We want to offer small and mid-size hospitals a floor-mounted X-ray C-arm with its patient table, for heart catheter work. Their ceilings are full of lamps and air ducts, so nothing can hang up there. Plan on 300 systems a year. It has to fit under a 2.5 m ceiling, and stand plus table should stay under 1,300 kg so upper floors can take it.

The C has to turn at least 115° to each side and tilt at least 40° toward head and feet, all about one fixed point, with automatic runs at 40°/s. The detector needs 250 mm of movement toward the patient. We want everything from the top of the head to 800 mm further down in the beam with the C standing at the head end. In an emergency the C must swing clear of the table. The table carries a 250 kg patient, plus 100 kg for resuscitation and 40 kg of accessories. The top should go down to 850 mm or lower and up to at least 1,000 mm, float by hand at least 150 mm to each side, hold when released, and turn at least 90° either way for transfers.

Some things are fixed. The tube unit weighs 36 kg and takes IEC 60526 cable plugs. The detector is the 20 x 20 cm flat panel. Accessories clamp on 25 x 10 mm rails. Generator, cooler and computer stand in their own cabinets; you get 48 V DC, and all cables arrive through a floor duct. Blood and saline end up on the floor, and everything gets wiped with disinfectant. If the power fails nothing may drop or swing, any stop button must stop every powered movement, and a touch at the detector or at the tube's beam outlet must stop the machine.

The designer's answer:

**What the lab asks of the machine**

Four cases size it: the C turned on its side, where its weight imbalance loads the rotation drive; the C stretched out from its floor mounting; 390 kg on a table slid fully toward the head; and a power failure in any of these poses. The budget is 665 kg for the stand and 500 kg for the table.

**1. Height of the fixed point: 1,060 mm**

The lowest parts of the C, its belt clamps and tube cover, sweep a radius of about 1,030 mm. A centre at 1,060 mm leaves about 30 mm over the floor. With the detector fully out, the top of its slide reaches about 2.2 m. A higher centre would ease the floor gap but raise the patient and the working height.

**2. Two upright pivots under the C**

One pivot at the column would turn the C off the table, but each beam position would then have only one heading. A 600 mm swivel arm between the floor and the column adds a second pivot, so position and heading can be chosen separately. The price is another bearing and drive.

- The floor bearing is a sealed slewing ring. If the whole 665 kg sat 1.5 m out (1,500 kg·m²), reaching 10°/s in 1 s would take 260 Nm. The drive gives 500 Nm.
- The column pivot needs at most 390 Nm for 15°/s by the same sum, and has 950 Nm.
- With the stand's centre of mass 1 m out, the tipping moment is 6.5 kNm. The most loaded of eight M12 anchors on a 640 mm circle sees 4 x 6.5 / (8 x 0.64) = 5.1 kN.

**3. Rotation**

Column pivot and rotation share one joint design: a 160 x 295 mm crossed roller bearing, a hollow 160:1 reducer, a 2.5:1 belt and a 1 kW servo. The motor's 3.2 Nm x 400 x 0.75 gives about 950 Nm. The C's imbalance is estimated at 770 Nm, still to be weighed. A motor set straight on the reducer would save the belt, but it would block the 62 mm cable bore. Because a belt can break, the rotation has a second brake and encoder on the reducer's input.

**4. Tilt without an axle through the patient**

A hinged arm would need a bearing beside the patient. Instead the C slides through a carriage on sixteen grooved rollers.

- The C covers 144°. The outer rollers span 31.4°; after stops, buffers and roller radii, 103° remain for the 100° of travel.
- The beam is extruded aluminium 6061, 82 x 180 mm, bent in the softer T4 state and then aged to T6. The die gives it side tracks and a 57 x 72 mm cable channel. A cast C would need its tracks machined over more than 2 m of arc. Spring steel wires take the roller contact.
- Two T10 belts lie on its back and are clamped at both ends, like a rack. The peak drive force is 2,200 Nm / 1.017 m = 2.2 kN, shared by two belts of 2.8 kN each. A gear segment would put grease above the patient.

**5. Detector and touch guards**

About 20 kg moves on two size 20 rails and a 16 x 5 ball screw: 200 N against 1,200 N rated. A ball screw can run back, so it has its own brake beyond the belt. An 18 Nm hollow actuator turns the detector about the beam. The detector's front shell and the collimator's cover float on springs and open normally closed switches when pushed.

**6. A table that reaches out 2.45 m**

- **Top:** a carbon sandwich lets the beam through. Its aluminium frame starts 1,173 mm from the head end.
- **Lift:** a 32 x 5 ball screw jack rated at 12 kN. Even if all 500 kg of table rose with the load, it would need 890 x 9.81 = 8.7 kN. A hydraulic column would bring oil into a clean room.
- **Guides:** four upright rails with eight blocks. The payload, centred 1.5 m out, makes 5.7 kNm. Over the 104 mm block spacing and four blocks that is 13.7 kN each, against 52 kN static.
- **Slides:** crossed pairs of size 25 rails move by hand. Power-off brakes hold them.
- **Swivel lock:** a 10 mm bolt drops into a slotted 42CrMo4 ring every 5°. A 500 N push at the head end puts 500 x 2.45 / 0.171 = 7.2 kN on it. 

**7. Cables**

The stand's bundle rises from the floor duct through both lower joints and the rotation's bore. A hose takes it to the upper tip, and the tube's lines run down inside the C. The table's supply lies as a spiral in the foot, which takes up the swivel. Each stop button has two contacts in separate channels; together they take torque off all seven servos, and the brakes drop.

**Making 300 a year**

- **Sand casting:** swivel arm in ductile iron, table foot in cast iron; carriage body, tube cradle, lift frame and detector slide in A356. Walls get 1.5° draft, and joint faces are milled.
- **Cut and welded steel plate and hollow section:** column, pedestal, ram and cross frame. Bearing and rail seats are milled after welding, because welding pulls them out of true.
- **Vacuum-formed ABS, 3 and 4 mm:** the large covers, with 3° draft on most walls. This volume does not pay for injection tools of that size.
- **Injection moulding:** small housings. The joystick housing alone runs to 1,200 a year.
- **Cut and bent sheet:** pedestal panels, carriage covers, connection box.
- **Bought:** tube, collimator, detector, tabletop, bearings, reducers, servos, rails, screws and belts.

**Assembly and service**

1. Anchor the floor plate and slewing ring. Build column, joints and arm as one unit and lower it on.
2. Bolt on the carriage, then the carriers with rollers and orbit drive.
3. Feed in the C. Set and lock the eccentric rollers from outside, then fit stops, end castings and belts.
4. Mount tube, collimator and detector lift, draw in the cables, then hang the detector.
5. Fit the stand's remaining covers. They come off by screws, which gives access to drives and boards.
6. Build the table from the foot upward. The pedestal's panels go on before the floating top, and the controls come last.

**Check against the brief**

- Ceiling 2.5 m: met, about 2.2 m.
- Mass under 1,300 kg: met on the 1,165 kg budget; to be weighed.
- Turn and tilt: met, 130° each way; 55° and 45°.
- Runs at 40°/s: met by the rotation's gearing, 45°/s; missed by the tilt, 18°/s. The tilt needs a 20:1 gearbox instead of 50:1 (18 x 50 / 20 = 45°/s) and a stronger servo, brake and 48 V feed, to be sized from the C's imbalance.
- Detector movement: met, 300 mm.
- First 800 mm in the beam: missed. The C's inside is 935 mm from the beam, which leaves 135 mm at the head. But the free hose loop on one side comes within about 600 mm of the beam, some 210 mm off the middle, so it hangs beside the patient's head. The 240 mm wide top meets it after 210 - 120 = 90 mm of side float with the C upright, and sooner with the C turned, since the loop turns along. The loop needs a new path, clear of head and top at every turn and tilt and whichever way the C leaves, still to be worked out.
- C swings clear: to be tested. The column turns 90° and the arm swivels too, but the C must leave toward the side with the hose loop, which would otherwise cross the table's head end.
- Table load: to be tested. Jack and guides have margin by the sums above; head-end sag is estimated at 19 mm.
- Table height: met, 775 to 1,100 mm. Side float: 175 mm each way, but missed beside the hose loop, which leaves about 90 mm; the brakes' hold is to be tested. Turn: met, 120° each way.
- 48 V supply, floor duct, rails and plugs: met. Every drive runs on 48 V, cables enter through a 70 mm hole in the floor plate and a slot in the table foot, the rails are 25 x 10 mm, and the tube takes IEC 60526 plugs.
- Fluids and disinfectant: to be tested, with disinfectant on the ABS covers and saline on the open gear teeth and index ring. The floor bearing is sealed.
- Power failure, stop and touch: provided for; to be tested. The touch guards yield 6 mm along the beam and less sideways, but at 40°/s the detector moves sideways at 430 x 0.7 = 300 mm/s. If the machine needs more room to stop, they must be made to yield further before release.

Weak spots I accept:

- The top's frame keeps the legs out of the beam.
- The last of the top's travel toward the head needs the stand moved aside.
- The 30 mm floor gap needs a level floor.

Still open:

- The table's supply cable bends to an estimated 27 mm radius at one end of the swivel, about three times its thickness; moving cables commonly need seven or more. The foot needs a wider coil, then a life test.
- Lowering a loaded table can return up to 890 x 9.81 x 0.04 = 350 W, and the C turning down at 45°/s up to 770 x 0.785 = 600 W, so the supply cabinet needs a braking resistor for both. Can yours take one?

The 30 mm floor gap can also crush a foot, so the tube cover's sides need pressure-sensitive edges in the touch circuit, deeper than the stopping distance, which has to be measured. The C itself slides through the carriage and can't carry edges, so the controller moves it only while an operator who sees the floor holds a joystick's enabling key, and the manual allows its fast runs only with nobody beside it.

The model that follows doesn't have the new hose path, pressure-sensitive edges, tilt drive or wider cable coil yet. We can't release it before all four are in: without the first two people could be hurt, without the first it also misses your 800 mm in the beam and your side float, without the third it misses your speed, and without the fourth the table's supply can break.

design.py (build123d, millimetres) builds the pieces and their assembly, and ends with product, the parts list, where each made piece names the folder of its shop programs. Its other words: bodies: what moves as one, the first standing still; joins: how the copies of a body hold; joints: a tree, each at 0 in the pose drawn; stops: copies that meet at the end of a range; couples: gears, screws, belts and cables; followers: pushed along until they touch; springs: their two ends; order: each copy with the way it comes from, and how far; show: about six seconds of the product at work; stands: false if it is held, hung or bolted down; mounted: what a wall, door or bench holds; slings: cloth or cord fast to two bodies; carries: the load of its use; yearly: how many are made in a year; spec: the ratings, loads, sizes and flows of such a product; drives: what moves each axis; tools: tool points with their payload; unit: two parts of one bought reducer or screw; harnesses: wires and cables with their ends, holds and runs, cut to length. Part 1 of 6:

FILE: design.py
"""Floor-mounted C-arm angiography stand with its patient table."""
import math
from contextlib import contextmanager
from dataclasses import dataclass, replace
from functools import cache

from build123d import *

# Outlines are lists of corners (u, v) or (u, v, radius); pairs are spans (from, to) in the frame of their link.

# ---- Axes
ISO_HEIGHT, FOCUS = 1060, 750
COLUMN_REACH, ARM_LENGTH, TABLE_X = 1418, 600, 1260
ARM_ANGLE, ROTATION, ORBIT = 66, -28, 21
DETECTOR_FACE, TOP_HEIGHT = 432, 945
SWIVEL_RANGE, PIVOT_RANGE, TURN_RANGE = (-35 - ARM_ANGLE, 35), (-90, 90), (-90, 90)
ROTATION_RANGE, ORBIT_RANGE = (-130 - ROTATION, 130 - ROTATION), (-55 - ORBIT, 45 - ORBIT)
DETECTOR_RANGE = (150 - DETECTOR_FACE, 450 - DETECTOR_FACE)
HEIGHT_RANGE = (775 - TOP_HEIGHT, 1100 - TOP_HEIGHT)
TABLE_SWING, CROSS_TRAVEL, LONG_RANGE = 120, 175, (-600, 650)

# ---- Shop sizes
PITCH = {3: 0.5, 4: 0.7, 5: 0.8, 6: 1, 8: 1.25, 10: 1.5, 12: 1.75}
CLEARANCE = {3: 3.4, 4: 4.5, 5: 5.5, 6: 6.6, 8: 9, 10: 11, 12: 13.5}
COUNTERBORE = {3: 6.5, 4: 8.5, 5: 9.5, 6: 11.5, 8: 15, 10: 18, 12: 20}
COUNTERSINK = {8: 17.92, 12: 26.88}  # ISO 10642
WALL, BIG_WALL, FORM_DRAFT, TRIM, SEAM, GLUE_LINE = 3, 4, 3, 15, 0.4, 0.1  # formed covers
CAST_DRAFT, STOCK, ROUTER_R, FIXTURE_D = 1.5, 3, 8.5, 7
PLATE, THICK_PLATE, HEAVY_PLATE = 12, 20, 25
DOWEL_D, DOWEL_L, DOWEL_TIGHT, DOWEL_SLIP, REAM_STOCK = 8, 24, 7.98, 8.02, 0.2  # ISO 2338, half in each piece
NUTS = {5: (8, 4.7), 10: (16, 8.4)}  # ISO 4032: across flats, height
K5 = 1.0004  # a k5 seat under a bearing, pulley or pinion, times its nominal size

# ---- Base: the origin is on the floor axis, x points to the column
FLOOR_D, FLOOR_T, FLOOR_RING_D, FLOOR_RING_T = 870, 12, 1000, 4
DUCT_D, ANCHOR, ANCHOR_CIRCLE = 70, 12, 640  # countersunk floor anchors, as the pinion passes over them
SLEW_BORE, SLEW_TRACK, SLEW_WIDTH, SLEW_STEP = 370, 441, 35, 5
MODULE, SLEW_TEETH, PINION_TEETH, BACKLASH, PINION_ANGLE = 4, 130, 18, 0.2, 18
PINION_WIDTH, SHAFT_D, KEY_W, KEY_H, KEY_PLAY, SNOUT_D, WORM_RATIO = 30, 25, 8, 3, 0.06, 50, 250  # DIN 6885 key
ARM_UNDER, ARM_PARTING, ARM_DECK, ARM_TOP = 52, 57, 82, 120
ARM_DISC_D, ARM_EYE_D, ARM_BOSS_D, ARM_PAD_D, ARM_SLOT = 440, 200, 250, 116, 64
ARM_WEB = [(110, -122, 10), (400, -122, 10), (400, 122, 10), (110, 122, 10)]
ARM_BEAM = [(115, 66, 12), (600, 66, 6), (600, 120, 6), (115, 120, 12)]
BASE_RIM = 20
BASE_DISC = [(371, BASE_RIM - TRIM), (367, 70, 14), (235, ARM_DECK + BIG_WALL, 200)]
HUMP = [(-150, -125, 90), (502, -200, 30), (502, -142, 30), (332, 0, 172), (502, 142, 30), (502, 200, 30), (-150, 125, 90)]
HUMP_HEIGHT, HUMP_SLOPE, HUMP_EDGE = 212, 10, 14
ARM_GATE = (410, 520, -128, 128, 12)
SKIRT_D, SKIRT_T = (700, 738), 6
LOWER_SLEEVE_R, LOWER_SLEEVE_Z, LOWER_SLEEVE_ARC, SLEEVE_SPOTS = 160, (30, 182), 124, (-75, 75)
UPPER_SLEEVE_R, UPPER_SLEEVE_Z, UPPER_SLEEVE_ARC, SLEEVE_T = 166, (184, 308), (120.2, 479.8), 2

# ---- Pivot and rotation share one joint: z runs from the outer link's face into the column, x to the motor
HUB_D, HUB_L, HUB_PILOT, HUB_BORE, HUB_END = 210, 42, 140, 70, 60
RING_BORE, RING_TRACK, RING_D, RING_W = 160, 227.5, 295, 35
JOINT_SEAT = HUB_L + RING_W
JOINT_BACK = JOINT_SEAT + THICK_PLATE
RING_PILOT, RING_RELIEF, RELIEF_DEPTH = RING_D + 0.15, 240, 1  # the pilot centres the outer ring, and the inner ring runs clear over the relief
JOINT_FACE, REDUCER_SEAT = JOINT_BACK - HEAVY_PLATE, JOINT_BACK - 1
REDUCER_D, REDUCER_FLANGE, REDUCER_END, REDUCER_BORE, REDUCER_RATIO = 186, 226, 160, 62, 160
PULLEY_Z, BRACKET_Z = (172, 196), (204, 212)
JOINT_BELT = dict(pitch=5, teeth=115, large=90, small=36, width=15)  # HTD 5M
BRACKET = [(-65, -85, 14), (30, -98, 14), (166, -44, 8), (166, 44, 8), (30, 98, 14), (-65, 85, 14)]
SERVO_FRAME, SERVO_L, SERVO_PILOT, SERVO_SHAFT, JOINT_TAKE_UP = 80, 190, 70, 19, 2
BRAKE_D, BRAKE_Z, BRAKE_HUB_D, BRAKE_FLANGE = 150, (BRACKET_Z[1], 244), 78, (108, 3)  # second brake of the rotation; diameter and thickness of its hub's flange

# ---- Column: the origin is on the floor under the pivot, x points to the isocentre
COLUMN_BOTTOM, COLUMN_TOP, COLUMN_SLOPE, COLUMN_EDGE = 308, 1258, 6, 9
COLUMN_ROWS = [  # z, back, crease, front of the side, front, half width
    (COLUMN_BOTTOM - TRIM, -242, -141, 68, 170, 174), (428, -260, -172, 106, 175, 197), (536, -262, -186, 130, 176, 187),
    (646, -260, -188, 140, 176, 198), (753, -260, -188, 144, 176, 187), (861, -260, -188, 146, 176, 198), (970, -260, -188, 148, 176, 187),
    (1076, -253, -182, 149, 176, 198), (1180, -246, -176, 152, 176, 187), (1320, -230, -160, 155, 176, 187)]
COLUMN_INNER = 122
COLUMN_SIDE = [(-88, 217), (88, 217), (88, 340, 40), (106, 400), (106, 1205), (40, 1232), (-172, 1232, 20), (-172, 430, 40), (-88, 340, 40)]
COLUMN_FRONT_Z, BACK_RIBS, FRONT_RIB = (400, 905), (672, 900), 800
LUG_HALF, LUG_TOP, LUG_T = 65, 425, 15
RISER_Z = 505  # the cables are tied here, and rise in one free bend to the rotation's bore
ROOF_PLUGS, ROOF_PLUG_Y, ROOF_PLUG_D = (-120, 72, 140), 60, 7
STUB_X, STUB_D, STUB_Z, CAP_D, CAP_H = 8, 54, (1240, 1287), 62, 35
STUB_WASHER = (8.4, 24, 8, 10)  # ISO 7093
BOARD_SIZE, BOARD_HOLES, BOARD_T, BOARD_GAP = (180, 100), (85, 90), 1.6, 10
BOARD_PEGS = {"J1": (1.8, -74.8, 0.5), "J5": (1.8, 31.6, 31.5), "F3": (2.4, 10.4, 22.75)}  # of the power sockets and the large fuse holder

# ---- Carriage: the origin is the isocentre; angles rise from -x toward +z
CARRIAGE_R, CARRIAGE_ARC, CARRIAGE_FACE = (957, 1230), (-29, 8), 1215
CARRIER_Y, CARRIAGE_COVER_T, WRAPPER_T = (98, 128), 3, 2
CARRIAGE_WALL = [(-1037, 134, 6), (-1221, 158, 8), (-1221, -122, 20), (-1171, -358, 200), (-1081, -575, 10), (-923, -491, 6),
                 (-935, -468, 6), (-1070, -540, 10), (-1146, -350, 180), (-1190, -118, 40), (-1190, 128, 10), (-1040, 108, 6)]
CARRIER_SPOTS = [(-1075, 126), (-1202, 135), (-1202, -115), (-1182, -240), (-1156, -358), (-1118, -455), (-1076, -556), (-965, -499)]
CARRIER_FIXTURE = [(-1030, 80), (-1180, 90), (-1180, -70), (-1010, -100), (-950, -290), (-1020, -505)]
ROLLER_D, ROLLER_W, ROLLER_REACH = 35, 16, 20.7  # LFR5201-10 profile
ROLLER_STUD, ROLLER_STUD_L, ROLLER_GRIP, ROLLER_BORE, ROLLER_POCKET = 10, 29, 16, 10.1, 25  # the eccentric is set and locked from outside with the C in place
ROLLER_ANGLES = (4.8, 2.4, 0, -2.4, -19.4, -21.8, -24.2, -26.6)
DRIVE_R, DRIVE_ANGLE, DRIVE_TEETH, DRIVE_D, IDLER_D, ORBIT_GEAR = 1125, -10.5, 32, 100, 60, 50  # T10, whose back may run on a 60 idler
GEARBOX_HALF, AXLE_D, DRIVE_SEAT, DRIVE_SHOULDER = 46, 20, 52.02, 46  # H7 seat of a 6205 bearing
DRIVE_BEARING_Y, DRIVE_SEAT_END, DRIVE_HALF_W = (100, 115), 115.2, 18
AXLE_THROW, TOMMY_D = 2, 6.5  # the idler axles are eccentric and are turned to tension the belts
OUTLET_AT, LAMP_AT, LAMP_D, LAMP_NUT_H = (-1095, -20), (-1108, 33), 14, 7
HOSE_D, LOOP_D, TABLE_HOSE_D = 74, 42, 60

# ---- C: the origin is the isocentre, z points to the detector
C_R, C_HALF, C_ARC = (935, 1017), 90, (-78, 66)
TRACK_R, TRACK_FLOOR, WIRE_D, WIRE_Y = (951, 1001), 70, 10, 80
C_VOID = (947, 1004, -36, 36, 10)
TRACK_STOPS, STOP_SIZE, LINER_T = (-77.1, 62.4), (26, 37, 18), 1
TRACK_BUFFER = (12, 30, 16)  # thickness, width and height of the rubber on each track stop
BELT_Y, BELT_W, BELT_T, BELT_BACK, BELT_PITCH, BELT_START, BELT_TEETH = 68, 32, 4.5, 2, 10, -86.2, 270
ANCHOR_TEETH, ANCHOR_BASE, CLAMP_T, CLAMP_FOOT = 7, 2, 4, 24  # each belt end lies in a toothed anchor, and the screws stand beside it
HOSE_R, HOSE_Y, HOSE_CLAMPS, HOSE_END, HOSE_CLAMP_W = 908, 132, (26, 59), 66, 16
CRADLE_HALF, TIP_WALL, TIP_BORE = 87, 20, 56
TUBE_Z, TUBE_D, TUBE_PAD, TUBE_PORT = -FOCUS - 35, 200, -105, -670
TUBE_NEAR, TUBE_FAR, TUBE_COVER_D, TUBE_CAP_D = 345, 165, 290, 238
TUBE_POD = [(-392, -868, 12), (-326, -824, 14), (-262, -826, 30), (-130, -735, 40), (60, -735, 30), (118, -862, 30), (-62, -1042, 16), (-392, -1042, 16)]
TUBE_WING = [(-30, -810, 112, 330), (-115, -818, 88, 290), (-190, -826, 66, 222), (-265, -836, 44, 140), (-322, -848, 22, 70)]  # x, z, half height, reach
TUBE_SPINE, SPINE_HALF, WING_BLEND = [(-300, -832, 10), (-128, -656, 20), (0, -656, 10), (0, -860, 10), (-290, -860, 10)], 60, 25
COLLAR_D, COLLAR_TOP, COLLIMATOR_TOP = 236, -632, -432
PLUG_Y, PLUG_AT, PLUG_RISE, PLUG_D, PLUG_L, PLUG_THREAD, PLUG_NUT = 31, (-74, -945), 28, 36, 130, 48, (58, 12)  # IEC 60526 high-voltage plugs
COLLIMATOR_COVER = [(114, COLLAR_TOP - TRIM), (110, -562, 6), (90, -526, 6), (68, -478, 3), (66, COLLIMATOR_TOP, 6)]
COLLIMATOR_RIBS = [(-560, 106, 14), (-530, 100, 12), (-478, 68, 9)]  # z, reach, half width
LIFT_COVER = [(-150, 588, 16), (-150, 1100, 16), (-310, 1088, 120), (-405, 1000, 20), (-428, 990, 14), (-428, 768, 24), (-278, 588, 20)]
LIFT_BULGE = [(-170, 608, 54), (-170, 1078, 54), (-306, 1068, 110), (-406, 962, 90), (-406, 778, 130), (-268, 608, 56)]
LIFT_HALF, LIFT_CROWN, LIFT_FRONT, LIFT_GATE = 94, 116, -190, (-450, -416, 812, 952, ROUTER_R)
SLIDE_COVER = [(-220, 608, 16), (84, 608, 14), (84, 662, 20), (-70, 838, 420), (-128, 1112, 14), (-220, 1112, 16)]
SLIDE_HALF, SLIDE_BACK, SLIDE_FACE, SLIDE_WIDTH, SHELF_Z = 80, -180, -172, 56, 616
SLIDE_WALL = [(-177, 611, 4), (62, 611, 4), (62, 636, 4), (-155, 636, 12), (-155, 1098, 4), (-177, 1098, 4)]
SLIDE_RIB = [(-165, 625, 4), (-55, 625, 4), (-55, 650, 20), (-150, 960, 4), (-165, 960, 4)]
GUIDE_X, GUIDE_Z, GUIDE_HALF, GUIDE_SLOT, WEB_INNER = (-214, -202), (598, 1066), 82, (-14, 14, 706, 1045, 2), 64
LIFT_RAIL_Y, LIFT_RAIL_Z, LIFT_RAIL_L, LIFT_BLOCKS = 40, 858, 480, (680, 775)
SPINDLE_X, SPINDLE_Z, NUT_Z, PAD_T = -250, (690, 1052), (982, 992, 1024), 6
LOWER_BLOCK_Z, UPPER_BLOCK_Z, LIFT_PULLEY_Z = (674, 694), (1048, 1064), (647, 661)
LOWER_SEAT, UPPER_SEAT, NUT_BORE = 27.99, 25.99, 28.1  # two 6001 bearings, one 6000, ball nut 16 x 5
LIFT_BELT = dict(pitch=3, teeth=64, large=40, small=16, width=9)  # HTD 3M
LIFT_TAKE_UP = 1.5
LIFT_BRAKE_D, LIFT_BRAKE_Z, LIFT_BRAKE_HUB = 48, (UPPER_BLOCK_Z[1], 1082), 16
HOSE_BOX, HOSE_BOX_Y, LOOP_START = (-372, -212, 780, 970, 30), 182, (-322, 122)
ELBOW, ELBOW_Y, LOOP_END = (-168, -98, 790, 890, 14), 150, (-133, 120)
DETECTOR_HALF, DETECTOR_CORNER, BUMPER_Z, DETECTOR_TOP, NECK_D, NECK_TOP = 137, 42, (490, 510), 570, 90, 598
TURN_D, TURN_FLANGE = 80, 108
SHELL_HOLE = 10.2  # spacers lie in these holes, so that the detector is bolted to the neck metal on metal
PANEL_HALF, PANEL_Z, PANEL_CASE, PANEL_BACK = 115, (442, 500), 85, 540
GUARD_TRAVEL, GUARD_FRAME_T, BUMPER_T, BUMPER_GAP = 6, 4, 3, 0.5  # the switches open after 0.5, and the lift stops within 4.5 more
GUARD_PIN, GUARD_SPRING = (6, 30, 10, 4.5), (0.7, 8, 12)  # ISO 7379 shoulder and head; wire, mean diameter and coils
SWITCH_SIZE, SWITCH_X, SWITCH_REACH, PLUNGER_D = (49, 17.5, 24), 40, 12, 7
GRID_Z, RELEASE_AT, RELEASE_D = (447, 453), (20, 478), 14
KEY_Z, KEY_SIZE, KEY_HOLE, KEY_SIDES = 534, (18, 32), 9, (0, -90, 180)
SLIDE_HATCH = [(-178, 931, 3), (-146, 931, 3), (-146, 991, 3), (-158, 991, 3), (-158, 1026, 3), (-178, 1026, 3)]

# ---- Profile rails: width, height, screw, counterbore depth, block top, width, length, hole pitch along and across
RAILS = {20: (20, 17.5, 5, 8.5, 30, 44, 77.5, 36, 32), 25: (23, 22, 6, 9, 40, 48, 84, 35, 35)}
RAIL_PITCH, RAM_RAIL_PITCH = 60, 30
GUIDE_SEAT, SEAT_PLAY = 2, 0.5  # rails and blocks lie in milled seats; the first of each set is pushed against its seat's edge

# ---- Table: the origin is on the floor under the pedestal, x points to the foot end
FOOT = [(-268, -253, 34), (278, -253, 34), (324, 0, 1100), (278, 253, 34), (-268, 253, 34), (-314, 0, 1100)]
FOOT_EDGE, FOOT_TOP, FOOT_SLOPE, FOOT_SEAT, FOOT_RECESS, LOCK_R, LOCK_D, LOCK_TRACK = 16, 35, 28, 23, 300, 171, 40, 390
PEDESTAL_HALF, PEDESTAL_BACK, PEDESTAL_Z, COLLAR_Z, COLLAR_BACK, COLLAR_CORNER = 192, 200, (45, 210, 415), 300, 334, 32
INDEX_STEP, INDEX_D, BOLT_STROKE, LOCK_ANGLE, LOCK_H = 5, 10.02, 11, -45, 105  # the table locks every 5 degrees
INDEX_W, INDEX_FLOAT = 10.05, 1  # the bolt drops into radial slots, which take up the ring's run-out
INDEX_SEAT, FOOT_RELIEF, FOOT_RELIEF_DEPTH = LOCK_TRACK + 0.6, 220, 2  # the outer ring runs clear over the relief
SUPPLY_HOLE, SUPPLY_D, LEAD_SLOTS, LEAD_SLOT_Y = (0, 64), 25, (-174, 338), (-502, -456)
COIL_WEB, COIL_HUB, COIL_R, COIL_ANGLE, COIL_SLOT, TIE_HOLE = 5, 52, 44, 210, (-11, 11, 6, 52, 9), (6.5, 12)  # the supply enters the foot by a slot, is tied to its web and winds round its hub
FRONT_SEAMS, PANEL_T, REAR_PANEL_T = (-92, -60), 4, 1.5
PEDESTAL_FLOOR, UPRIGHT_X, UPRIGHT_TOP = (55, 75), (-176, -156), 598
PEDESTAL_SIDE = [(-176, 75), (196, 75), (196, 415), (20, 415), (-140, 598), (-176, 598)]
RAM_X, RAM_HALF, RAM_BOTTOM, RAM_INNER, RAM_RAIL_Y, RAM_RAIL_L, RAM_BLOCKS = (-120, -100), 170, 250, 70, (-150, -95, 95, 150), 520, (452, 556)
HEAD_Z, HEAD_X, HEAD_HALF = (774, 794), (-290, 710), 340
RAM_GUSSET = [(-100, RAM_BOTTOM), (-60, RAM_BOTTOM), (30, 385, 20), (30, 430, 20), (260, HEAD_Z[0]), (-100, HEAD_Z[0])]
JACK_X, JACK_Z, NUT_SHELF_Z, JACK_MOTOR_X, HEIGHT_STOP_Z = -30, (170, 620), (400, 420), 85, 500  # the nut stays on the screw with the stop's pad pressed flat
BELLOWS_Z, BELLOWS_HALF, BELLOWS_FRONT, BELLOWS_BACK, FOLDS, FOLD_DEPTH, CLOTH = (419, HEAD_Z[0]), 236, -226, (362, 290), 14, 20, 0.3
CROSS_RAILS, CROSS_RAIL_L, CROSS_BLOCK_Y, CROSS_STOP_X = (-130, 300), 670, 100, 80
DECK_Z, DECK_X = (830, 855), (-380, 450)
DECK_WINDOWS = [(-280, -175, -245, 245, 25), (-90, 340, 170, 245, 25), (-90, 340, -245, -170, 25)]
BEAM_X, BEAM_Y, BEAM_Z, BEAM_WALL = (-385, 1030), (275, 335), (822, 932), 5
LONG_RAIL_X, LONG_RAIL_L, LONG_RAIL_Y, LONG_BLOCKS, LONG_STOP_X = 185, 1720, 130, (35, 385), 165  # at each stop, 18 of rail stand beyond the blocks
TOP_FRAME_X, TOP_FRAME_HALF, TOP_FRAME_Z = (-677, 1055), 190, (893, 905)
TOP_X, TOP_TIP_Z, TOP_CORE, TOP_WING = (-1850, 950), 922, 235, 6
TOP_EDGE = [(TOP_X[0], 115, 24), (-1570, 120, 24), (-1525, TOP_CORE, 30), (-415, TOP_CORE, 24), (-365, 326, 30)]
MATTRESS_T, MATTRESS_SEAM, SEAM_STEP, FLAP_X, FLAP_FLARE = 70, 32, 1.5, (450, 610), 9
BLOCK_L, BLOCK_W, BLOCK_H, SWING_H, SWING_LEAD, CUSHION_L, CUSHION_H = 44, 30, 25, 17, 35, 20, 10  # end stops
SIDE_RAIL_X, SIDE_RAIL_Y, SIDE_RAIL_Z = (-245, 1075), (355, 365), (865, 890)  # 25 x 10 accessory rail
RAIL_BOSS_D = 16
RAIL_TIP = [(0, -8), (34, -8, 2), (34, -2, 2), (0, 6)]  # from the middle of the rail's foot end
BEAM_COVER, BEAM_COVER_T = [(-400, 830), (-212, 830, 2), (-212, 842, 2), (-260, 842, 8), (-263, 870, 6), (-306, 876, 20), (-322, 924, 8), (-400, 924)], 1.5
FOOT_RAIL_X, FOOT_RAIL_HALF, FOOT_RAIL_Z, FOOT_POST_Y, FOOT_POST_D = 1035, 262, (1020, 1045), 160, 28
CHEEK = [(-294, 813, 4), (-294, 765, 10), (-248, 718, 22), (-196, 777, 60), (270, 777, 110), (345, 724, 6), (322, 724), (322, 598, 75), (476, 598, 75), (476, 724, 4),
         (712, 724, 6), (712, 813, 4)]
END_CHEEK = [(850, 862, 4), (850, 760, 6), (895, 760, 4), (895, 720, 6), (975, 716, 40), (1012, 862, 4)]
APRON, APRON_T = [(-292, 800), (-292, 762, 14), (-258, 732)], 2
TROUGH = [(362, HEAD_Z[0]), (362, 606, 50), (470, 606, 50), (470, HEAD_Z[0])]
BOX_X, BOX_Y, BOX_Z, BOX_T = (482, 845), (-420, -300), (545, 714), 2
BOX_DOOR = [(543, 712, 3), (543, 598, 6), (488, 568, 6), (488, 552, 3), (843, 552, 3), (843, 712, 3)]
BOX_WINDOW_SIZE, BOX_INLET, BOX_INLET_D = (570, 790, 590, 700, 10), (600, 672), 50
BOX_FEET, BOX_FOOT = (500, 700), (24, 8)
CONSOLE_TOP, CONSOLE_FLOOR, CONSOLE_FRONT, STICK_Y, BUTTON_Z, PANEL_HOLE = 922, 838, -522, -415, 862, 22.3  # IEC 60947-5-1 22 mm cut-outs
CONSOLE_BACK, KEYPAD_SLOPE, MOULD_DRAFT, CLAWS, CLAW_TOP = -339, [(-452, CONSOLE_TOP), (CONSOLE_FRONT, 886)], 1.5, (-141, 178, 531), 905
BOSS_Z, BOSS_DEPTH = 883, 12
KEY_PITCH, KEYPAD_T, KEY_TAPE, KEYPAD_SLOT = 26, 1, 0.2, (-9, 9, -480, -472, 2)
STICK_MODULES, STICK_W, SHUTTER_X, SHUTTER_W, SHUTTER_STICKS, SCREEN_X, SCREEN_W = (-141, -43, 55, 531), 98, 178, 148, (-40, 4, 48), 367, 230
TALL_POST, SHORT_POST, POST_Y = (10, 1215), (480, 1015), (345, 385)  # x and top
POST_W, POST_FOOT, POST_MOUTH, POST_SLOT = 40, 850, 17, (SIDE_RAIL_Y[0], SIDE_RAIL_Y[1] + 1, SIDE_RAIL_Z[0] - 0.5, SIDE_RAIL_Z[1])
RACK, RACK_BACK, RACK_BAY = (0, 212, 1080, 1224, 7), 395, 45
RACK_PLATE, RACK_PLATE_T = (354, 390, 1090, 1201, 3), 3
RACK_FACE = [(10, 1070), (-50, 1070), (-50, 1160, 1), (-57, 1167, 4), (-57, 1190, 6), (-27, 1234), (10, 1234)]
TRAY, TRAY_H, TRAY_FLARE, TRAY_ARM, TRAY_ARM_T = (-60, 145, 325, 435, 20), 36, 18, (-150, 130, 338, 422, 10), 6
BEAM_CORNER, TROUGH_T, CUFF_L, GROMMET_HOLE, LEAD_D, CONTROL_DEPTH = 8, 5, 40, 13, 7, 25
MUSHROOM = [(40, 0), (40, 8), (30, 14), (38, 22, 4), (38, 52, 16)]
JOYSTICK = [(28, 0), (26, 12, 6), (12, 24), (19, 30, 3), (19, 76, 6)]
SHUTTER_STICK = [(16, 0), (14, 6), (6, 10), (11, 14), (11, 36, 3)]
FLOAT_HANDLE = [(30, 0), (24, 10, 6), (22, 36, 20), (42, 62, 8), (42, 82, 12)]
PUSH_BUTTON = [(14, 0), (14, 8, 3)]

# ---- Shaft ends (diameter, key width, key height) and where leads meet the bought units
SERVO_END, LIFT_MOTOR_END, SPINDLE_END = (SERVO_SHAFT, 6, 2.5), (8, 2, 0.8), (8, 2, 0.8)
PULLEY_HUB = (16, 6)  # diameter and length
CIRCLIP_T, CIRCLIP_LUG, CIRCLIP_B, CIRCLIP_HOLE, CIRCLIP_WIDE, CIRCLIP_GROOVE, CIRCLIP_GAP = 1.2, 4.4, 3, 2, 4, 23.9, 4.2  # DIN 471 25 x 1.2
INLET_TOP, INLET_BORE, TURN_TOP, GUARD_RING_Z = 30, 62, 665, (-470, -447)
BEAM_PORT, RING_SLEEVE, RING_LIP, RING_SPRING_CIRCLE, COLLIMATOR_NOSE = 88, 92, 95, 109, 124  # the guard ring passes the whole field with the detector right in
STANDOFFS = {"Sleeve standoff": 33, "Near lift standoff": LIFT_CROWN - WALL - GUIDE_HALF, "Far lift standoff": LIFT_HALF - WALL - GUIDE_HALF, "Slide standoff": SLIDE_HALF - WALL - SLIDE_WIDTH}
TIE_POSTS = {"Tie post": 60, "Long tie post": 150}
SPACERS = {"Bracket spacer": (6.4, 12, -52, -8), "Board spacer": (3.2, 6, -BOARD_T - BOARD_GAP, -BOARD_T), "Gearbox spacer": (8.4, 16, -72, -20),
           "Module spacer": (4.3, 8, -49, -4), "Idler spacer": (20.2, 24, 0, 12), "Shaft spacer": (25.2, 32, BELT_Y + DRIVE_HALF_W, DRIVE_BEARING_Y[0]),
           "Detector spacer": (5.3, 10, -WALL - 8, -8)}
LIFT_SERVO, RAIL_BRAKE_L, COUPLING_X, SERVICE_SLACK = (40, 110), 100, 600, 40


# ======== Sketches and features
def turn(radius, angle):
    return radius * math.cos(math.radians(angle)), radius * math.sin(math.radians(angle))


def on_arc(radius, angle):
    """x and z of a place on the C or the carriage."""
    return turn(radius, 180 - angle)


def slope(angle):
    return math.tan(math.radians(angle))


def middle(span):
    return sum(span) / 2


def circle_of(diameter, angles):
    return [turn(diameter / 2, a) for a in angles]


def grid(us, vs):
    return [(u, v) for u in us for v in vs]


def both(half, centre=0):
    return centre - half, centre + half


def corners(points, left=0.0, closed=True):
    """Start, middle and end of each rounded corner of a line that is moved to its left."""
    spots, out = [Vector(p[0], p[1]) for p in points], []
    for k, p in enumerate(spots):
        come, go = (p - spots[k - 1]).normalized(), (spots[(k + 1) % len(spots)] - p).normalized()
        if not closed:
            come, go = (go, go) if k == 0 else (come, come) if k == len(spots) - 1 else (come, go)
        bend = math.atan2(come.cross(go).Z, come.dot(go))
        normal = Vector(-come.Y - go.Y, come.X + go.X).normalized()
        p += normal * (left / math.cos(bend / 2))
        radius = max(points[k][2] - math.copysign(1, bend) * left, 0.5) if len(points[k]) > 2 else 0
        run, rise = radius * abs(math.tan(bend / 2)), math.copysign(radius / math.cos(bend / 2) - radius, bend)
        out.append((p - come * run, p + normal * rise, p + go * run))
    return out


def face_of(bends):
    edges = []
    for (start, mid, end), following in zip(bends, bends[1:] + bends[:1]):
        if (end - start).length > 1e-6:
            edges.append(Edge.make_three_point_arc(start, mid, end))
        if (following[0] - end).length > 1e-6:
            edges.append(Edge.make_line(end, following[0]))
    return Face(Wire(edges))


def outline(points, inset=0.0):
    """A sketch through rounded corners."""
    area = sum(a[0] * b[1] - a[1] * b[0] for a, b in zip(points, points[1:] + points[:1]))
    return face_of(corners(points if area > 0 else points[::-1], inset))


def strip(path, thickness):
    """The edge of a bent sheet, whose metal lies left of the path."""
    return face_of(corners(path, 0, False) + [c[::-1] for c in corners(path, thickness, False)[::-1]])


def box_corners(u0, u1, v0, v1, *radius):
    return [(u0, v0, *radius), (u1, v0, *radius), (u1, v1, *radius), (u0, v1, *radius)]


def rect(*sizes):
    return outline(box_corners(*sizes))


def disc(diameter, u=0, v=0):
    return Face(Wire.make_circle(diameter / 2, Plane((u, v, 0))))


def slot(width, travel, u, v=0):
    return face_of([tuple(Vector(u + side * travel, v) + Vector(turn(side * width / 2, a)) for a in (-90, 0, 90)) for side in (1, -1)])


def hexagon(across_flats):
    return outline(circle_of(across_flats / math.cos(math.pi / 6), range(0, 360, 60)))


def sector(radii, arc):
    angles = (arc[0], middle(arc), arc[1])
    return face_of([tuple(Vector(on_arc(radii[0], a)) for a in angles), tuple(Vector(on_arc(radii[1], a)) for a in angles[::-1])])


def across(axis, at=0):
    """The sketch plane square to an axis. Its coordinates are (y, z), (x, z) or (x, y)."""
    return {"x": Plane.YZ.offset(at), "y": Plane.XZ.offset(-at), "z": Plane.XY.offset(at)}[axis]


def along(axis):
    return Vector(*(float(a == axis[-1]) for a in "xyz")) * (-1 if axis[0] == "-" else 1)


def pad(sketch, axis, start, end, mode=Mode.ADD):
    """Extrudes a sketch along an axis."""
    extrude(across(axis, start) * sketch, abs(end - start), dir=along(axis) * math.copysign(1, end - start), mode=mode)


def pocket(sketch, axis, start, end):
    pad(sketch, axis, start, end, Mode.SUBTRACT)


def keep(x=(-3000, 3000), y=(-3000, 3000), z=(-3000, 3000)):
    """Trims the piece to these spans."""
    pad(rect(*x, *y), "z", *z, Mode.INTERSECT)


def spin(profile, mode=Mode.ADD):
    """Revolves corners (radius, z) about z."""
    revolve(Plane.XZ * outline(profile), Axis.Z, mode=mode)


def tapered(points, plane, start, end, draft, inset=0.0):
    """A body whose outline lies on the plane and leans in along its normal."""
    return Solid.make_loft([plane.offset(h) * outline(points, inset + h * slope(draft)).outer_wire() for h in (start, end)], True)


def drafted(points, half):
    """A cast wall along y, drafted both ways from the parting at y = 0."""
    return Solid.make_loft([across("y", y) * outline(points, abs(y) * slope(CAST_DRAFT)).outer_wire() for y in (-half, 0, half)], True)


def pan(points, plane, depth, edge, wall, draft=FORM_DRAFT, start=-TRIM):
    """The body of a formed cover, less a wall: drafted sides, a flat crown and a rounded edge."""
    body = tapered(points, plane, start, depth - wall, draft, wall / math.cos(math.radians(draft)))
    return body.fillet(edge - wall, body.faces().sort_by(Axis(plane.origin, plane.z_dir))[-1].edges())


def dome(profile, wall):
    """The body of a round formed cover, less a wall."""
    whole = [(-p[0], *p[1:]) for p in profile[::-1]]
    bends = corners(profile + whole, wall, False)[:len(profile)]
    axis = [(Vector(0, v.Y),) * 3 for v in (bends[-1][2], bends[0][0])]
    return Solid.revolve(Plane.XZ * face_of(bends + axis), 360, Axis.Z)


def seat(at, out, x=None):
    """A place whose z points along out."""
    out, x = (along(v) if isinstance(v, str) else v for v in (out, x))
    return Plane(origin=at, z_dir=out, x_dir=x).location if x is not None else Plane(origin=at, z_dir=out).location


def seats(out, level, spots):
    return tuple(seat(across(out[-1], level).from_local_coords(spot), out) for spot in spots)


def arc_seat(radius, angle, y=0, way=1):
    """A place on the C whose z points outward (or inward) and whose x runs toward the detector."""
    return Rot(0, angle, 0) * seat((-radius, y, 0), (-way, 0, 0), "z")


def gear(teeth, phase=0.0):
    """Involute teeth, 20 degrees."""
    pitch_r = MODULE * teeth / 2
    base, root, tip = pitch_r * math.cos(math.radians(20)), pitch_r - 1.25 * MODULE, pitch_r + MODULE
    involute = lambda r: math.tan(math.acos(min(base / r, 1))) - math.acos(min(base / r, 1))
    half = lambda r: math.degrees((math.pi * MODULE / 2 - BACKLASH) / (2 * pitch_r) + involute(pitch_r) - involute(r))
    foot = max(base, root + 2)
    flank, bends = (foot, (foot + tip) / 2, tip), []
    for k in range(teeth):
        at = lambda r, side, fillet=0: Vector(turn(r, phase + 360 * k / teeth + side * (half(r) + math.degrees(fillet / r))))
        bends += [(at(root, -1, 1.2),) * 3, (at(root + 1, -1, 0.1),) * 3, tuple(at(r, -1) for r in flank), tuple(at(r, 1) for r in flank[::-1]),
                  (at(root + 1, 1, 0.1),) * 3, (at(root, 1, 1.2),) * 3]
    return face_of(bends)


def pulley(teeth, pitch, phase=0.0, outside=None):
    """A toothed pulley with a groove at the phase angle; straight flanks."""
    radius = (outside or teeth * pitch / math.pi - 0.24 * pitch) / 2
    groove = [(-0.36, 0), (-0.22, 0.36), (0.22, 0.36), (0.36, 0)]
    return outline([turn(radius - depth * pitch, phase + 360 * (k + u) / teeth) for k in range(teeth) for u, depth in groove])


def belt_layout(pitch, teeth, large, small, width):
    """Centre distance, the angle at which the belt leaves both pulleys, and the small pulley's groove phase."""
    r1, r2, centres = large * pitch / math.tau, small * pitch / math.tau, teeth * pitch / 4
    for _ in range(30):
        lean = math.asin((r1 - r2) / centres)
        centres += (teeth * pitch - 2 * centres * math.cos(lean) - r1 * (math.pi + 2 * lean) - r2 * (math.pi - 2 * lean)) / 2
    leave = 90 - math.degrees(lean)
    return centres, leave, leave + math.degrees(centres * math.cos(lean) / r2)


def keyed(diameter, key, height):
    """A shaft or bore with its key toward +x. Keys come with their shafts and are drawn in one with them."""
    x = math.sqrt(diameter ** 2 - key ** 2) / 2
    tips = [(Vector(diameter / 2 + height, v),) * 3 for v in both(key / 2)]
    return face_of([(Vector(x, key / 2), Vector(-diameter / 2, 0), Vector(x, -key / 2)), *tips])


@dataclass(frozen=True)
class Bolts:
    """A pattern of screws. Each seat lies under a head; grip is what they pass before their thread."""
    size: int
    length: int
    grip: float
    seats: tuple
    sink: float = 0
    kind: str = "Cap screw"

    def at(self, *places):
        return replace(self, seats=tuple(place * s for place in places for s in self.seats))

    def threads(self):
        return [thread(self.size, (s * Pos(0, 0, -self.grip)).position, (s * Pos(0, 0, -self.length - 1)).position) for s in self.seats]


def thread(size, start, end, male=False, pitch=None):
    return {"male": male, "d": size, "pitch": pitch or PITCH[size], "from": list(start), "to": list(end)}


def hole_tools(profile, places):
    tool = Solid.revolve(Plane.XZ * outline(profile), 360, Axis.Z)
    add([tool.moved(place) for place in places], mode=Mode.SUBTRACT)


def clearance_holes(*patterns):
    for b in patterns:
        r, bore, top = CLEARANCE[b.size] / 2, COUNTERBORE[b.size] / 2, b.sink + 3
        mouth = [(0, top), (bore, top), (bore, 0), (r, 0)] if b.sink else [(0, 1), (r, 1)]
        if b.kind == "Countersunk screw":
            mouth = [(0, 0), (COUNTERSINK[b.size] / 2, 0), (r, r - COUNTERSINK[b.size] / 2)]
        hole_tools([*mouth, (r, -b.grip - 0.5), (0, -b.grip - 0.5)], b.seats)


def belt_slots(bolts, travel, *span):
    """Slots along x, by which a belt is tensioned."""
    for place in bolts.seats:
        pocket(slot(CLEARANCE[bolts.size] + 0.3, travel, place.position.X, place.position.Y), "z", *span)


def tapped_holes(*patterns, through=0):
    """Blind with the tap drill's run-out, or through a wall of that thickness."""
    for b in patterns:
        r, pitch = b.size / 2, PITCH[b.size]
        core, tapped, drilled = r - pitch / 2, -b.length - 1.5 * pitch, -b.length - 3.5 * pitch
        end = [(r, -b.grip - through - 0.5), (0, -b.grip - through - 0.5)] if through else [(r, tapped), (core, tapped), (core, drilled), (0, drilled - 0.6 * core)]
        hole_tools([(0, 0.5 - b.grip), (r, 0.5 - b.grip), *end], b.seats)


def dowel_holes(places, diameter, through=0, run_out=2):
    """Reamed. Each place lies in the joint face; its z points to the piece that slips on, away from the one that holds the pin."""
    r, core, way = diameter / 2, (DOWEL_D - REAM_STOCK) / 2, 1 if diameter > DOWEL_D else -1
    reamed = DOWEL_L / 2 + (way > 0)
    cone = [(core, reamed + run_out)] * (run_out > 0) + [(0, reamed + run_out + 0.6 * core)]
    end = [(r, through + 0.5), (0, through + 0.5)] if through else [(r, reamed), (core, reamed), *cone]
    hole_tools([(u, way * v) for u, v in [(0, -0.5), (r, -0.5), *end]], places)


def fixture_holes(places):
    """They hold a plate on the mill."""
    hole_tools(box_corners(0, FIXTURE_D / 2, -HEAVY_PLATE, 0), places)


def guide_seats(places, length, width, level=0):
    """Milled seats under rails, or over blocks if the level is their top."""
    span = (level - GUIDE_SEAT - 1, level) if level else (0, GUIDE_SEAT + 1)
    for place in places:
        extrude(Plane(place).offset(span[0]) * rect(*both(length / 2), *both(width / 2 + SEAT_PLAY), ROUTER_R), span[1] - span[0], dir=Plane(place).z_dir, mode=Mode.SUBTRACT)


def cover_screws(size, length, grip, places):
    return Bolts(size, length, grip, tuple(places), kind="Button screw")


def set_screw(size, length, shaft, z):
    """It bears on the shaft opposite the key."""
    return Bolts(size, length, 0, seats("-x", -shaft / 2 - length, [(0, z)]), kind="Set screw")


def studs(size, length, places):
    """The threaded ends of standoffs, posts and rollers."""
    return Bolts(size, length, 0, tuple(places))


# ======== Frames of the links, and places that several pieces share
WORLD = Location()
COLUMN = Pos(-COLUMN_REACH, 0, 0)
ARM = COLUMN * Rot(0, 0, 180 + ARM_ANGLE) * Pos(-ARM_LENGTH, 0, 0)
CARRIAGE = Pos(0, 0, ISO_HEIGHT) * Rot(ROTATION, 0, 0)
ARC = CARRIAGE * Rot(0, ORBIT, 0)
TABLE = Pos(TABLE_X, 0, 0)

PIVOT_CASE, ROTATION_CASE = seat((0, 0, ARM_TOP), "z", "-x"), seat((COLUMN_REACH - CARRIAGE_FACE, 0, ISO_HEIGHT), "-x", "z")
PIVOT_HUB, ROTATION_HUB = Pos(ARM_LENGTH, 0, ARM_TOP), seat((-CARRIAGE_FACE, 0, 0), "-x", "y")
TABLE_RING = Pos(0, 0, FOOT_SEAT - HUB_L)
COIL_START = Rot(0, 0, COIL_ANGLE) * Pos(COIL_R, 0, 0)  # the cable runs toward -y
HEAD_PLATE_X = (COLUMN_REACH - CARRIAGE_FACE - JOINT_BACK, COLUMN_REACH - CARRIAGE_FACE - JOINT_FACE)
PINION_AT = turn(MODULE * (SLEW_TEETH + PINION_TEETH) / 2, PINION_ANGLE)
SWIVEL_DRIVE = Pos(*PINION_AT, ARM_TOP)
JOINT_CENTRES, JOINT_LEAVE, JOINT_PHASE = belt_layout(**JOINT_BELT)
LIFT_CENTRES, LIFT_LEAVE, LIFT_PHASE = belt_layout(**LIFT_BELT)
JOINT_MOTOR = Pos(JOINT_CENTRES, 0, BRACKET_Z[1])
SPINDLE = seat((SPINDLE_X, 0, 0), "z", "-x")
LIFT_MOTOR = SPINDLE * Pos(LIFT_CENTRES, 0, LOWER_BLOCK_Z[0])
ORBIT_DRIVE = Rot(0, DRIVE_ANGLE, 0) * seat((-DRIVE_R, 0, 0), "y", "-x")  # x outward, y toward the hub
IDLER_V = (DRIVE_D + IDLER_D) / 2 + BELT_BACK + 0.1
IDLER_U = math.sqrt((C_R[1] + BELT_T + 0.3 + IDLER_D / 2) ** 2 - IDLER_V ** 2) - DRIVE_R
OUTLET = seat((OUTLET_AT[0], CARRIER_Y[1] + CARRIAGE_COVER_T, OUTLET_AT[1]), "y", "x")
TUBE_TIP, LIFT_TIP = (Rot(0, a, 0) * seat((-middle(C_R), 0, 0), way, "-x") for a, way in zip(C_ARC, ("-z", "z")))
TIP_WAY = Pos(-4, 0, 0)
STOP_PLACES = [Rot(0, a, 0) * seat((-middle(TRACK_R), s * TRACK_FLOOR, 0), (0, s, 0), "z") for a in TRACK_STOPS for s in (-1, 1)]
BUFFER_PLACES = STOP_PLACES[:2] + [place * Rot(0, 0, 180) for place in STOP_PLACES[2:]]
BELT_STEP, ANCHOR_HALF = math.degrees(BELT_PITCH / C_R[1]), ANCHOR_TEETH * BELT_PITCH / 2
BELT_ARC = (BELT_START, BELT_START + BELT_TEETH * BELT_STEP)
BELT_CLAMPS = (BELT_ARC[0] + ANCHOR_TEETH * BELT_STEP / 2, BELT_ARC[1] - ANCHOR_TEETH * BELT_STEP / 2)
CLAMP_PLACES = [arc_seat(C_R[1] + ANCHOR_BASE, a, y) * Rot(0, 0, half_turn) for a in BELT_CLAMPS for y, half_turn in zip(both(BELT_Y), (180, 0))]
PLUG_PLACES = [Pos(PLUG_AT[0], y, PLUG_AT[1]) * Rot(0, -PLUG_RISE, 0) * seat((0, 0, 0), "-x", "y") for y in both(PLUG_Y)]
TUBE_UNIONS = Pos(0, 0, TUBE_Z) * Rot(0, -55, 0) * seat((-TUBE_D / 2 - 14, 0, 0), "-x", "y")
GUARD_FRAME_Z = (PANEL_Z[1], PANEL_Z[1] + GUARD_FRAME_T)
SWITCH_PLACES = [Rot(0, 0, a) * Pos(SWITCH_X, PANEL_CASE + SWITCH_SIZE[1] / 2, GUARD_FRAME_Z[1] + SWITCH_REACH) for a in (0, 180)]
KEY_PLACES = [Rot(0, 0, a) * seat((0, (KEY_Z - BUMPER_Z[1]) * slope(5) - DETECTOR_HALF, KEY_Z), (0, -1, slope(5)), "x") for a in KEY_SIDES]
STAND_BOARD = seat((HEAD_PLATE_X[0] - BOARD_GAP, -55, 680), "-x", "z")
TABLE_BOARD = seat((PEDESTAL_BACK - PLATE - BOARD_GAP, 118, 190), "-x", "z")
TABLE_CUFFS = [seat((PEDESTAL_BACK + REAR_PANEL_T, 0, 135), "x", "y"), seat((650, 0, HEAD_Z[0]), "-z", "x")]
LIFT_RAILS = [seat((SLIDE_FACE, y, LIFT_RAIL_Z), "-x", "z") for y in both(LIFT_RAIL_Y)]
LIFT_CARS = [seat((SLIDE_FACE, y, z), "-x", "z") for y, z in grid(both(LIFT_RAIL_Y), LIFT_BLOCKS)]
RAM_RAILS = [seat((RAM_X[0] + GUIDE_SEAT, y, RAM_BOTTOM + RAM_RAIL_L / 2), "-x", "z") for y in RAM_RAIL_Y]
RAM_CARS = [seat((RAM_X[0] + GUIDE_SEAT, y, z), "-x", "z") for y, z in grid(RAM_RAIL_Y, RAM_BLOCKS)]
CROSS_RAIL_PLACES = [seat((x, 0, HEAD_Z[1] - GUIDE_SEAT), "z", "y") for x in CROSS_RAILS]
CROSS_CARS = [seat((x, y, HEAD_Z[1] - GUIDE_SEAT), "z", "y") for x, y in grid(CROSS_RAILS, both(CROSS_BLOCK_Y))]
CROSS_BRAKE = CROSS_RAIL_PLACES[1]
LONG_RAILS = [seat((LONG_RAIL_X, y, TOP_FRAME_Z[0]), "-z", "x") for y in both(LONG_RAIL_Y)]
LONG_CARS = [seat((x, y, TOP_FRAME_Z[0]), "-z", "x") for y, x in grid(both(LONG_RAIL_Y), LONG_BLOCKS)]
LONG_BRAKE = seat((LONG_STOP_X, LONG_RAIL_Y, TOP_FRAME_Z[0]), "-z", "x")
SCREEN_LEAN = math.degrees(math.atan2(KEYPAD_SLOPE[0][1] - KEYPAD_SLOPE[1][1], KEYPAD_SLOPE[0][0] - KEYPAD_SLOPE[1][0]))
BUTTON = seat((0, CONSOLE_FRONT + (BUTTON_Z - CONSOLE_FLOOR) * slope(MOULD_DRAFT), BUTTON_Z), (0, -1, slope(MOULD_DRAFT)), "x")
RACK_PLACE = Pos(POST_W / 2, RACK_BACK, 0) * Rot(0, 0, -MOULD_DRAFT)
KEYPAD = Pos(0, *map(middle, zip(*KEYPAD_SLOPE))) * Rot(SCREEN_LEAN, 0, 0)


def column_section(back, crease, side, front, half):
    """The near half of the column cover, carried on past the seam."""
    return [(back - 2, TRIM), (back + 9, -84, 130), (crease - 42, 48 - half, 60), (crease, -half, 9), (side, -half, 9), (front - 7, -min(152, side + 12), 24), (front + 1, TRIM)]


def column_screw(rear, y, z):
    """A seat square to the cover's back or front."""
    section = column_section(*COLUMN_ROWS[4][1:])
    a, b = (Vector(p[0], p[1]) for p in (section[:2] if rear else section[:-3:-1]))
    at, run = a + (b - a) * ((-abs(y) - a.Y) / (b.Y - a.Y)), (b - a).normalized() * (1 if rear else -1)
    return seat((at.X, y, z), (run.Y, math.copysign(run.X, y), 0))


def rail_bolts(size, length, pitch=RAIL_PITCH):
    """Class 12.9, as are those of the blocks."""
    _, height, screw, sink, *_ = RAILS[size]
    count = int((length - 20) // pitch) + 1
    return Bolts(screw, 20 if size == 20 else 25, height - sink, seats("z", height - sink, [((k - (count - 1) / 2) * pitch, 0) for k in range(count)]), sink)


def block_bolts(size, grip, length, sink=0):
    _, _, screw, _, top, _, _, bx, by = RAILS[size]
    return Bolts(screw, length, grip, seats("z", top + grip, grid(both(bx / 2), both(by / 2))), sink)


def radial_seats(radius, z, angles):
    return [seat((*turn(radius, a), z), (*turn(1, a), 0)) for a in angles]


def side_seats(half, spots):
    return seats("-y", -half, spots) + seats("y", half, spots)


# ======== Screw patterns
SLEW_FLOOR_BOLTS = Bolts(10, 35, 24, seats("z", FLOOR_T + 24, circle_of(476, range(0, 360, 30))), 11)
SLEW_ARM_BOLTS = Bolts(12, 40, 17, seats("z", ARM_UNDER + 17, circle_of(402, range(15, 360, 30))), 13)
INLET_BOLTS = Bolts(6, 16, 6, seats("z", FLOOR_T + 6, circle_of(110, range(45, 360, 90))))
SWIVEL_DRIVE_BOLTS = Bolts(8, 25, 10, seats("z", 10, circle_of(94, (55, 125, 235, 305))))
BASE_COVER_SCREWS = cover_screws(5, 12, BIG_WALL, seats("z", ARM_DECK + BIG_WALL, circle_of(404, (120, 180, 240))))
LOWER_SLEEVE_SCREWS = cover_screws(4, 8, SLEEVE_T, radial_seats(LOWER_SLEEVE_R, 63, SLEEVE_SPOTS)).at(Pos(ARM_LENGTH, 0, 0))
UPPER_SLEEVE_SCREWS = cover_screws(4, 10, SLEEVE_T, radial_seats(UPPER_SLEEVE_R, ARM_TOP + JOINT_SEAT + 10, (0, 90, 150)))

ARM_POSTS = studs(6, 10, seats("z", ARM_DECK, [(340, -28)]))

INNER_RING_SPOTS = circle_of(184, [s * a for s in (1, -1) for a in range(30, 180, 30)])
OUTER_RING_SPOTS = circle_of(270, [s * a for s in (1, -1) for a in (15, 45, 135, 165)])
HUB_BOLTS = Bolts(10, 85, 20 + HUB_L, seats("-z", -20, INNER_RING_SPOTS), 48)
RING_BOLTS = Bolts(10, 40, THICK_PLATE, seats("z", JOINT_BACK, OUTER_RING_SPOTS))
OUTPUT_BOLTS = Bolts(10, 65, HUB_END - 8, seats("-z", 8, circle_of(108, range(0, 360, 30))), 12)
REDUCER_BOLTS = Bolts(8, 30, 15, seats("z", REDUCER_SEAT + 15, circle_of(208, range(0, 360, 30))))
PULLEY_BOLTS = Bolts(5, 25, 18, seats("z", PULLEY_Z[0] + 18, circle_of(94, range(45, 360, 90))), 6)
BRACKET_BOLTS = Bolts(6, 65, BRACKET_Z[1] - REDUCER_END, seats("z", BRACKET_Z[1], circle_of(170, (80, 125, 235, 280))))
SERVO_BOLTS = Bolts(5, 25, 16, seats("z", 8, circle_of(90, range(45, 360, 90))))
BRAKE_BOLTS = Bolts(5, 35, 27, seats("z", BRAKE_Z[0] + 27, circle_of(136, range(45, 360, 90))), 5)
BRAKE_HUB_SCREWS = cover_screws(4, 10, BRAKE_FLANGE[1], seats("z", PULLEY_Z[1] + BRAKE_FLANGE[1], circle_of(94, range(0, 360, 90))))
LUG_PLACES = [Rot(0, 0, a) * Pos(0, COLUMN_INNER, 0) for a in (0, 180)]
LUG_BOLTS = Bolts(10, 25, PLATE, seats("-y", 0, grid(both(48), (250, 325, 405))))
SERVO_GRUB, ORBIT_GRUB = set_screw(4, 12, SERVO_SHAFT, middle(PULLEY_Z)), set_screw(6, 25, SHAFT_D, 0)
LIFT_GRUB = set_screw(3, 4, SPINDLE_END[0], LIFT_PULLEY_Z[0] - PULLEY_HUB[1] / 2)
COLUMN_BACK_SCREWS = cover_screws(5, 12, BIG_WALL, [column_screw(True, y, PLATE / 2) for y in both(30)])
COLUMN_FRONT_SCREWS = cover_screws(5, 12, BIG_WALL, [column_screw(False, y, FRONT_RIB + PLATE / 2) for y in both(30)])
BACK_RIB_PLACES = [Pos(0, 0, z) for z in BACK_RIBS]
STUB_BOLT = Bolts(8, 20, STUB_WASHER[3], seats("z", STUB_WASHER[3], [(0, 0)]))
CAP_SCREW = cover_screws(3, 10, (CAP_D - STUB_D) / 2, radial_seats(CAP_D / 2, 7, [90]))
COLUMN_POSTS = studs(6, 10, seats("-y", 0, [(-25, RISER_Z)]))
BOARD_SCREWS = Bolts(3, 20, BOARD_T + BOARD_GAP, seats("z", BOARD_T, grid((0, *both(BOARD_HOLES[0])), both(BOARD_HOLES[1] / 2))))
STAND_EARTH = Bolts(5, 10, 1, seats("-x", HEAD_PLATE_X[0] - 1, [(60, 600)]))

CARRIER_BOLTS = Bolts(10, 40, 19, side_seats(CARRIER_Y[0] + 19, CARRIER_SPOTS), 11)
CARRIER_DOWELS = side_seats(CARRIER_Y[0], [(-1140, 134), (-1020, -528)])
ROLLER_STUDS = studs(ROLLER_STUD, ROLLER_STUD_L, [s for way, y in (("y", -CARRIER_Y[0]), ("-y", CARRIER_Y[0])) for s in seats(way, y, [
    on_arc(TRACK_R[0] + ROLLER_REACH if k % 2 else TRACK_R[1] - ROLLER_REACH, a) for k, a in enumerate(ROLLER_ANGLES)])])
AXLE_BOLTS = Bolts(8, 35, 20, seats("-z", -CARRIER_Y[0] - 20, [(AXLE_THROW, 0)]) + seats("z", CARRIER_Y[0] + 20, [(AXLE_THROW, 0)]), 10)
AXLE_PLACES = [ORBIT_DRIVE * Pos(IDLER_U, v, 0) for v in both(IDLER_V)]
GEARBOX_BOLTS = Bolts(8, 90, CARRIER_Y[0] + 20 - GEARBOX_HALF, seats("-z", -CARRIER_Y[0] - 20, grid((-22, 36), both(72))), 10)
WRAPPER_SCREWS = cover_screws(5, 12, WRAPPER_T, [arc_seat(CARRIAGE_R[1], a, y) for a, y in grid((-25.5, -8.5), [middle(CARRIER_Y)]) + [(-8.5, -middle(CARRIER_Y))]]
                              + [Rot(0, CARRIAGE_ARC[1], 0) * Pos(-1140, y, 0) for y in both(middle(CARRIER_Y))])
CARRIAGE_COVER_SCREWS = cover_screws(5, 12, CARRIAGE_COVER_T, side_seats(CARRIER_Y[1] + CARRIAGE_COVER_T, [on_arc(1003, a) for a in (7.2, -10.8, -27.8)]))
CARRIAGE_POST = studs(6, 10, seats("y", -CARRIER_Y[0], [(-1172, -26)]))
CUFF_BOLTS = Bolts(5, 20, 11, seats("z", 8, circle_of(104, range(45, 360, 90))))

TIP_BOLTS = Bolts(10, 45, TIP_WALL, seats("z", TIP_WALL, grid((-31, -12, 7), both(49))), 6)
TUBE_TIP_DOWELS, LIFT_TIP_DOWELS = ([tip * s for s in seats("z", 0, grid([24], both(56)))] for tip in (TUBE_TIP, LIFT_TIP))
TUBE_DOWELS = seats("x", TUBE_PAD, grid(both(28), [-794]))
GUIDE_DOWELS = seats("x", GUIDE_X[0], [(-73, 712), (73, 801)])
STOP_BOLTS = Bolts(5, 20, 12, seats("z", 12, grid([0], both(9))), 6)
CLAMP_SCREWS = cover_screws(5, 20, ANCHOR_BASE + BELT_T + CLAMP_T, seats("z", BELT_T + CLAMP_T, grid((0, *both(2 * BELT_PITCH)), [-BELT_W / 2 - 7])))
HOSE_CLAMP_SCREWS = cover_screws(5, 16, 8, [arc_seat(C_R[0] - 8, 0, y, -1) for y in (44, 60)])
TUBE_BOLTS = Bolts(10, 35, 20, seats("-x", TUBE_PAD - 20, grid((-55, 0, 55), (-775, -812))), 6)
COLLIMATOR_BOLTS = Bolts(6, 20, 10, seats("z", TUBE_PORT + 10, circle_of(170, range(0, 360, 90))))
COLLIMATOR_SCREWS = cover_screws(4, 10, WALL + 0.1, seats("z", COLLIMATOR_TOP + 0.1, circle_of(100, (0, 120, 240))))  # the crown forms a tenth thick
TUBE_NEAR_SCREWS = cover_screws(5, 12, WALL, seats("-y", -TUBE_NEAR, [(10, -730)]))
TUBE_FAR_SCREWS = cover_screws(5, 12, WALL, seats("y", TUBE_FAR, grid(both(50), [TUBE_Z])))
POD_SCREWS = cover_screws(4, 10, WALL, side_seats(C_HALF, [(-176, -898)]))
GUIDE_BOLTS = Bolts(6, 25, PLATE, seats("x", GUIDE_X[1], grid(both(73), (690, 735, 780, 822))))
LIFT_BLOCK_BOLTS = block_bolts(20, 6.5, 12, 5.5)
LOWER_BLOCK_BOLTS, UPPER_BLOCK_BOLTS = (Bolts(5, 16, 6.5, seats("x", GUIDE_X[0] + 6.5, grid(both(9), [middle(z)])), 5.5) for z in (LOWER_BLOCK_Z, UPPER_BLOCK_Z))
MOTOR_PLATE_BOLTS = Bolts(4, 12, 4, seats("-z", LOWER_BLOCK_Z[0] - 4, grid(both(16, SPINDLE_X), both(23))))
LIFT_BRAKE_BOLTS = Bolts(3, 20, 14, seats("z", LIFT_BRAKE_Z[0] + 14, circle_of(40, range(45, 360, 90))), 4)
LIFT_MOTOR_BOLTS = Bolts(4, 10, 4, seats("-z", -4, circle_of(46, (45, 225))))
LIFT_NUT_BOLTS = Bolts(5, 20, 10, seats("-z", NUT_Z[0], circle_of(38, range(45, 360, 90))))
TONGUE_BOLTS = Bolts(6, 30, 15, seats("x", SLIDE_FACE + 15, grid([0], both(8, middle(NUT_Z[1:])))), 2)
TURN_BOLTS = Bolts(5, 20, 10, seats("-z", SHELF_Z - 10, circle_of(96, range(45, 360, 90))))
NECK_BOLTS = Bolts(6, 30, 20, seats("-z", NECK_TOP - 20, circle_of(52, range(0, 360, 90))), 8)
DETECTOR_SCREWS = Bolts(5, 20, WALL + 8, seats("z", DETECTOR_TOP + 8, grid(both(30), both(66))), kind="Button screw")  # they carry the detector, and take thread locker
GUARD_PINS = studs(5, 9.5, seats("z", PANEL_Z[1], grid(both(100), both(60))))
SWITCH_SCREWS = Bolts(4, 25, SWITCH_SIZE[1], seats("y", SWITCH_SIZE[1] / 2, grid(both(12.7), [8])))
LIFT_COVER_SPOTS, SLIDE_COVER_SPOTS = [(-248, 706), (-270, 762)], [(-70, 626), (-164, 680), (-164, 1040)]
LIFT_STANDOFFS = studs(4, 6, side_seats(GUIDE_HALF, LIFT_COVER_SPOTS))
LIFT_COVER_SCREWS = cover_screws(4, 8, WALL, seats("-y", -LIFT_CROWN, LIFT_COVER_SPOTS) + seats("y", LIFT_HALF, LIFT_COVER_SPOTS))
SLIDE_STANDOFFS = studs(4, 6, side_seats(SLIDE_WIDTH, SLIDE_COVER_SPOTS))
SLIDE_COVER_SCREWS = cover_screws(4, 8, WALL, side_seats(SLIDE_HALF, SLIDE_COVER_SPOTS))
SLEEVE_STANDOFFS = studs(4, 6, [s * Pos(0, 0, -SLEEVE_T - STANDOFFS["Sleeve standoff"] - 0.05) for s in LOWER_SLEEVE_SCREWS.seats])

FOOT_BOLTS = Bolts(10, 30, 9, seats("-z", FOOT_SEAT - 9, INNER_RING_SPOTS), 11)
PEDESTAL_BOLTS = Bolts(10, 25, 7, seats("z", FOOT_SEAT + RING_W + 7, OUTER_RING_SPOTS), 10)
INDEX_BOLTS = Bolts(6, 20, 5.5, seats("z", FOOT_SEAT + 5.5, circle_of(372, range(0, 360, 45))), 6.5)
LOCK_SIDE = Rot(0, 0, 90 + LOCK_ANGLE)
SWIVEL_LOCK = LOCK_SIDE * Pos(0, -LOCK_R, FOOT_TOP)
SWIVEL_LOCK_BOLTS = Bolts(6, 20, 8, seats("z", PEDESTAL_FLOOR[1] - FOOT_TOP + 8, grid(both(30), [0])))
BLOCK_SCREWS = Bolts(8, 25, 14, seats("z", 14, grid(both(BLOCK_L / 4), [0])), BLOCK_H - 14)
SWING_SCREWS = Bolts(8, 20, 9, seats("z", 9, grid(both(BLOCK_L / 4), [0])), SWING_H - 9)
STOP_REACH = BLOCK_L + CUSHION_L
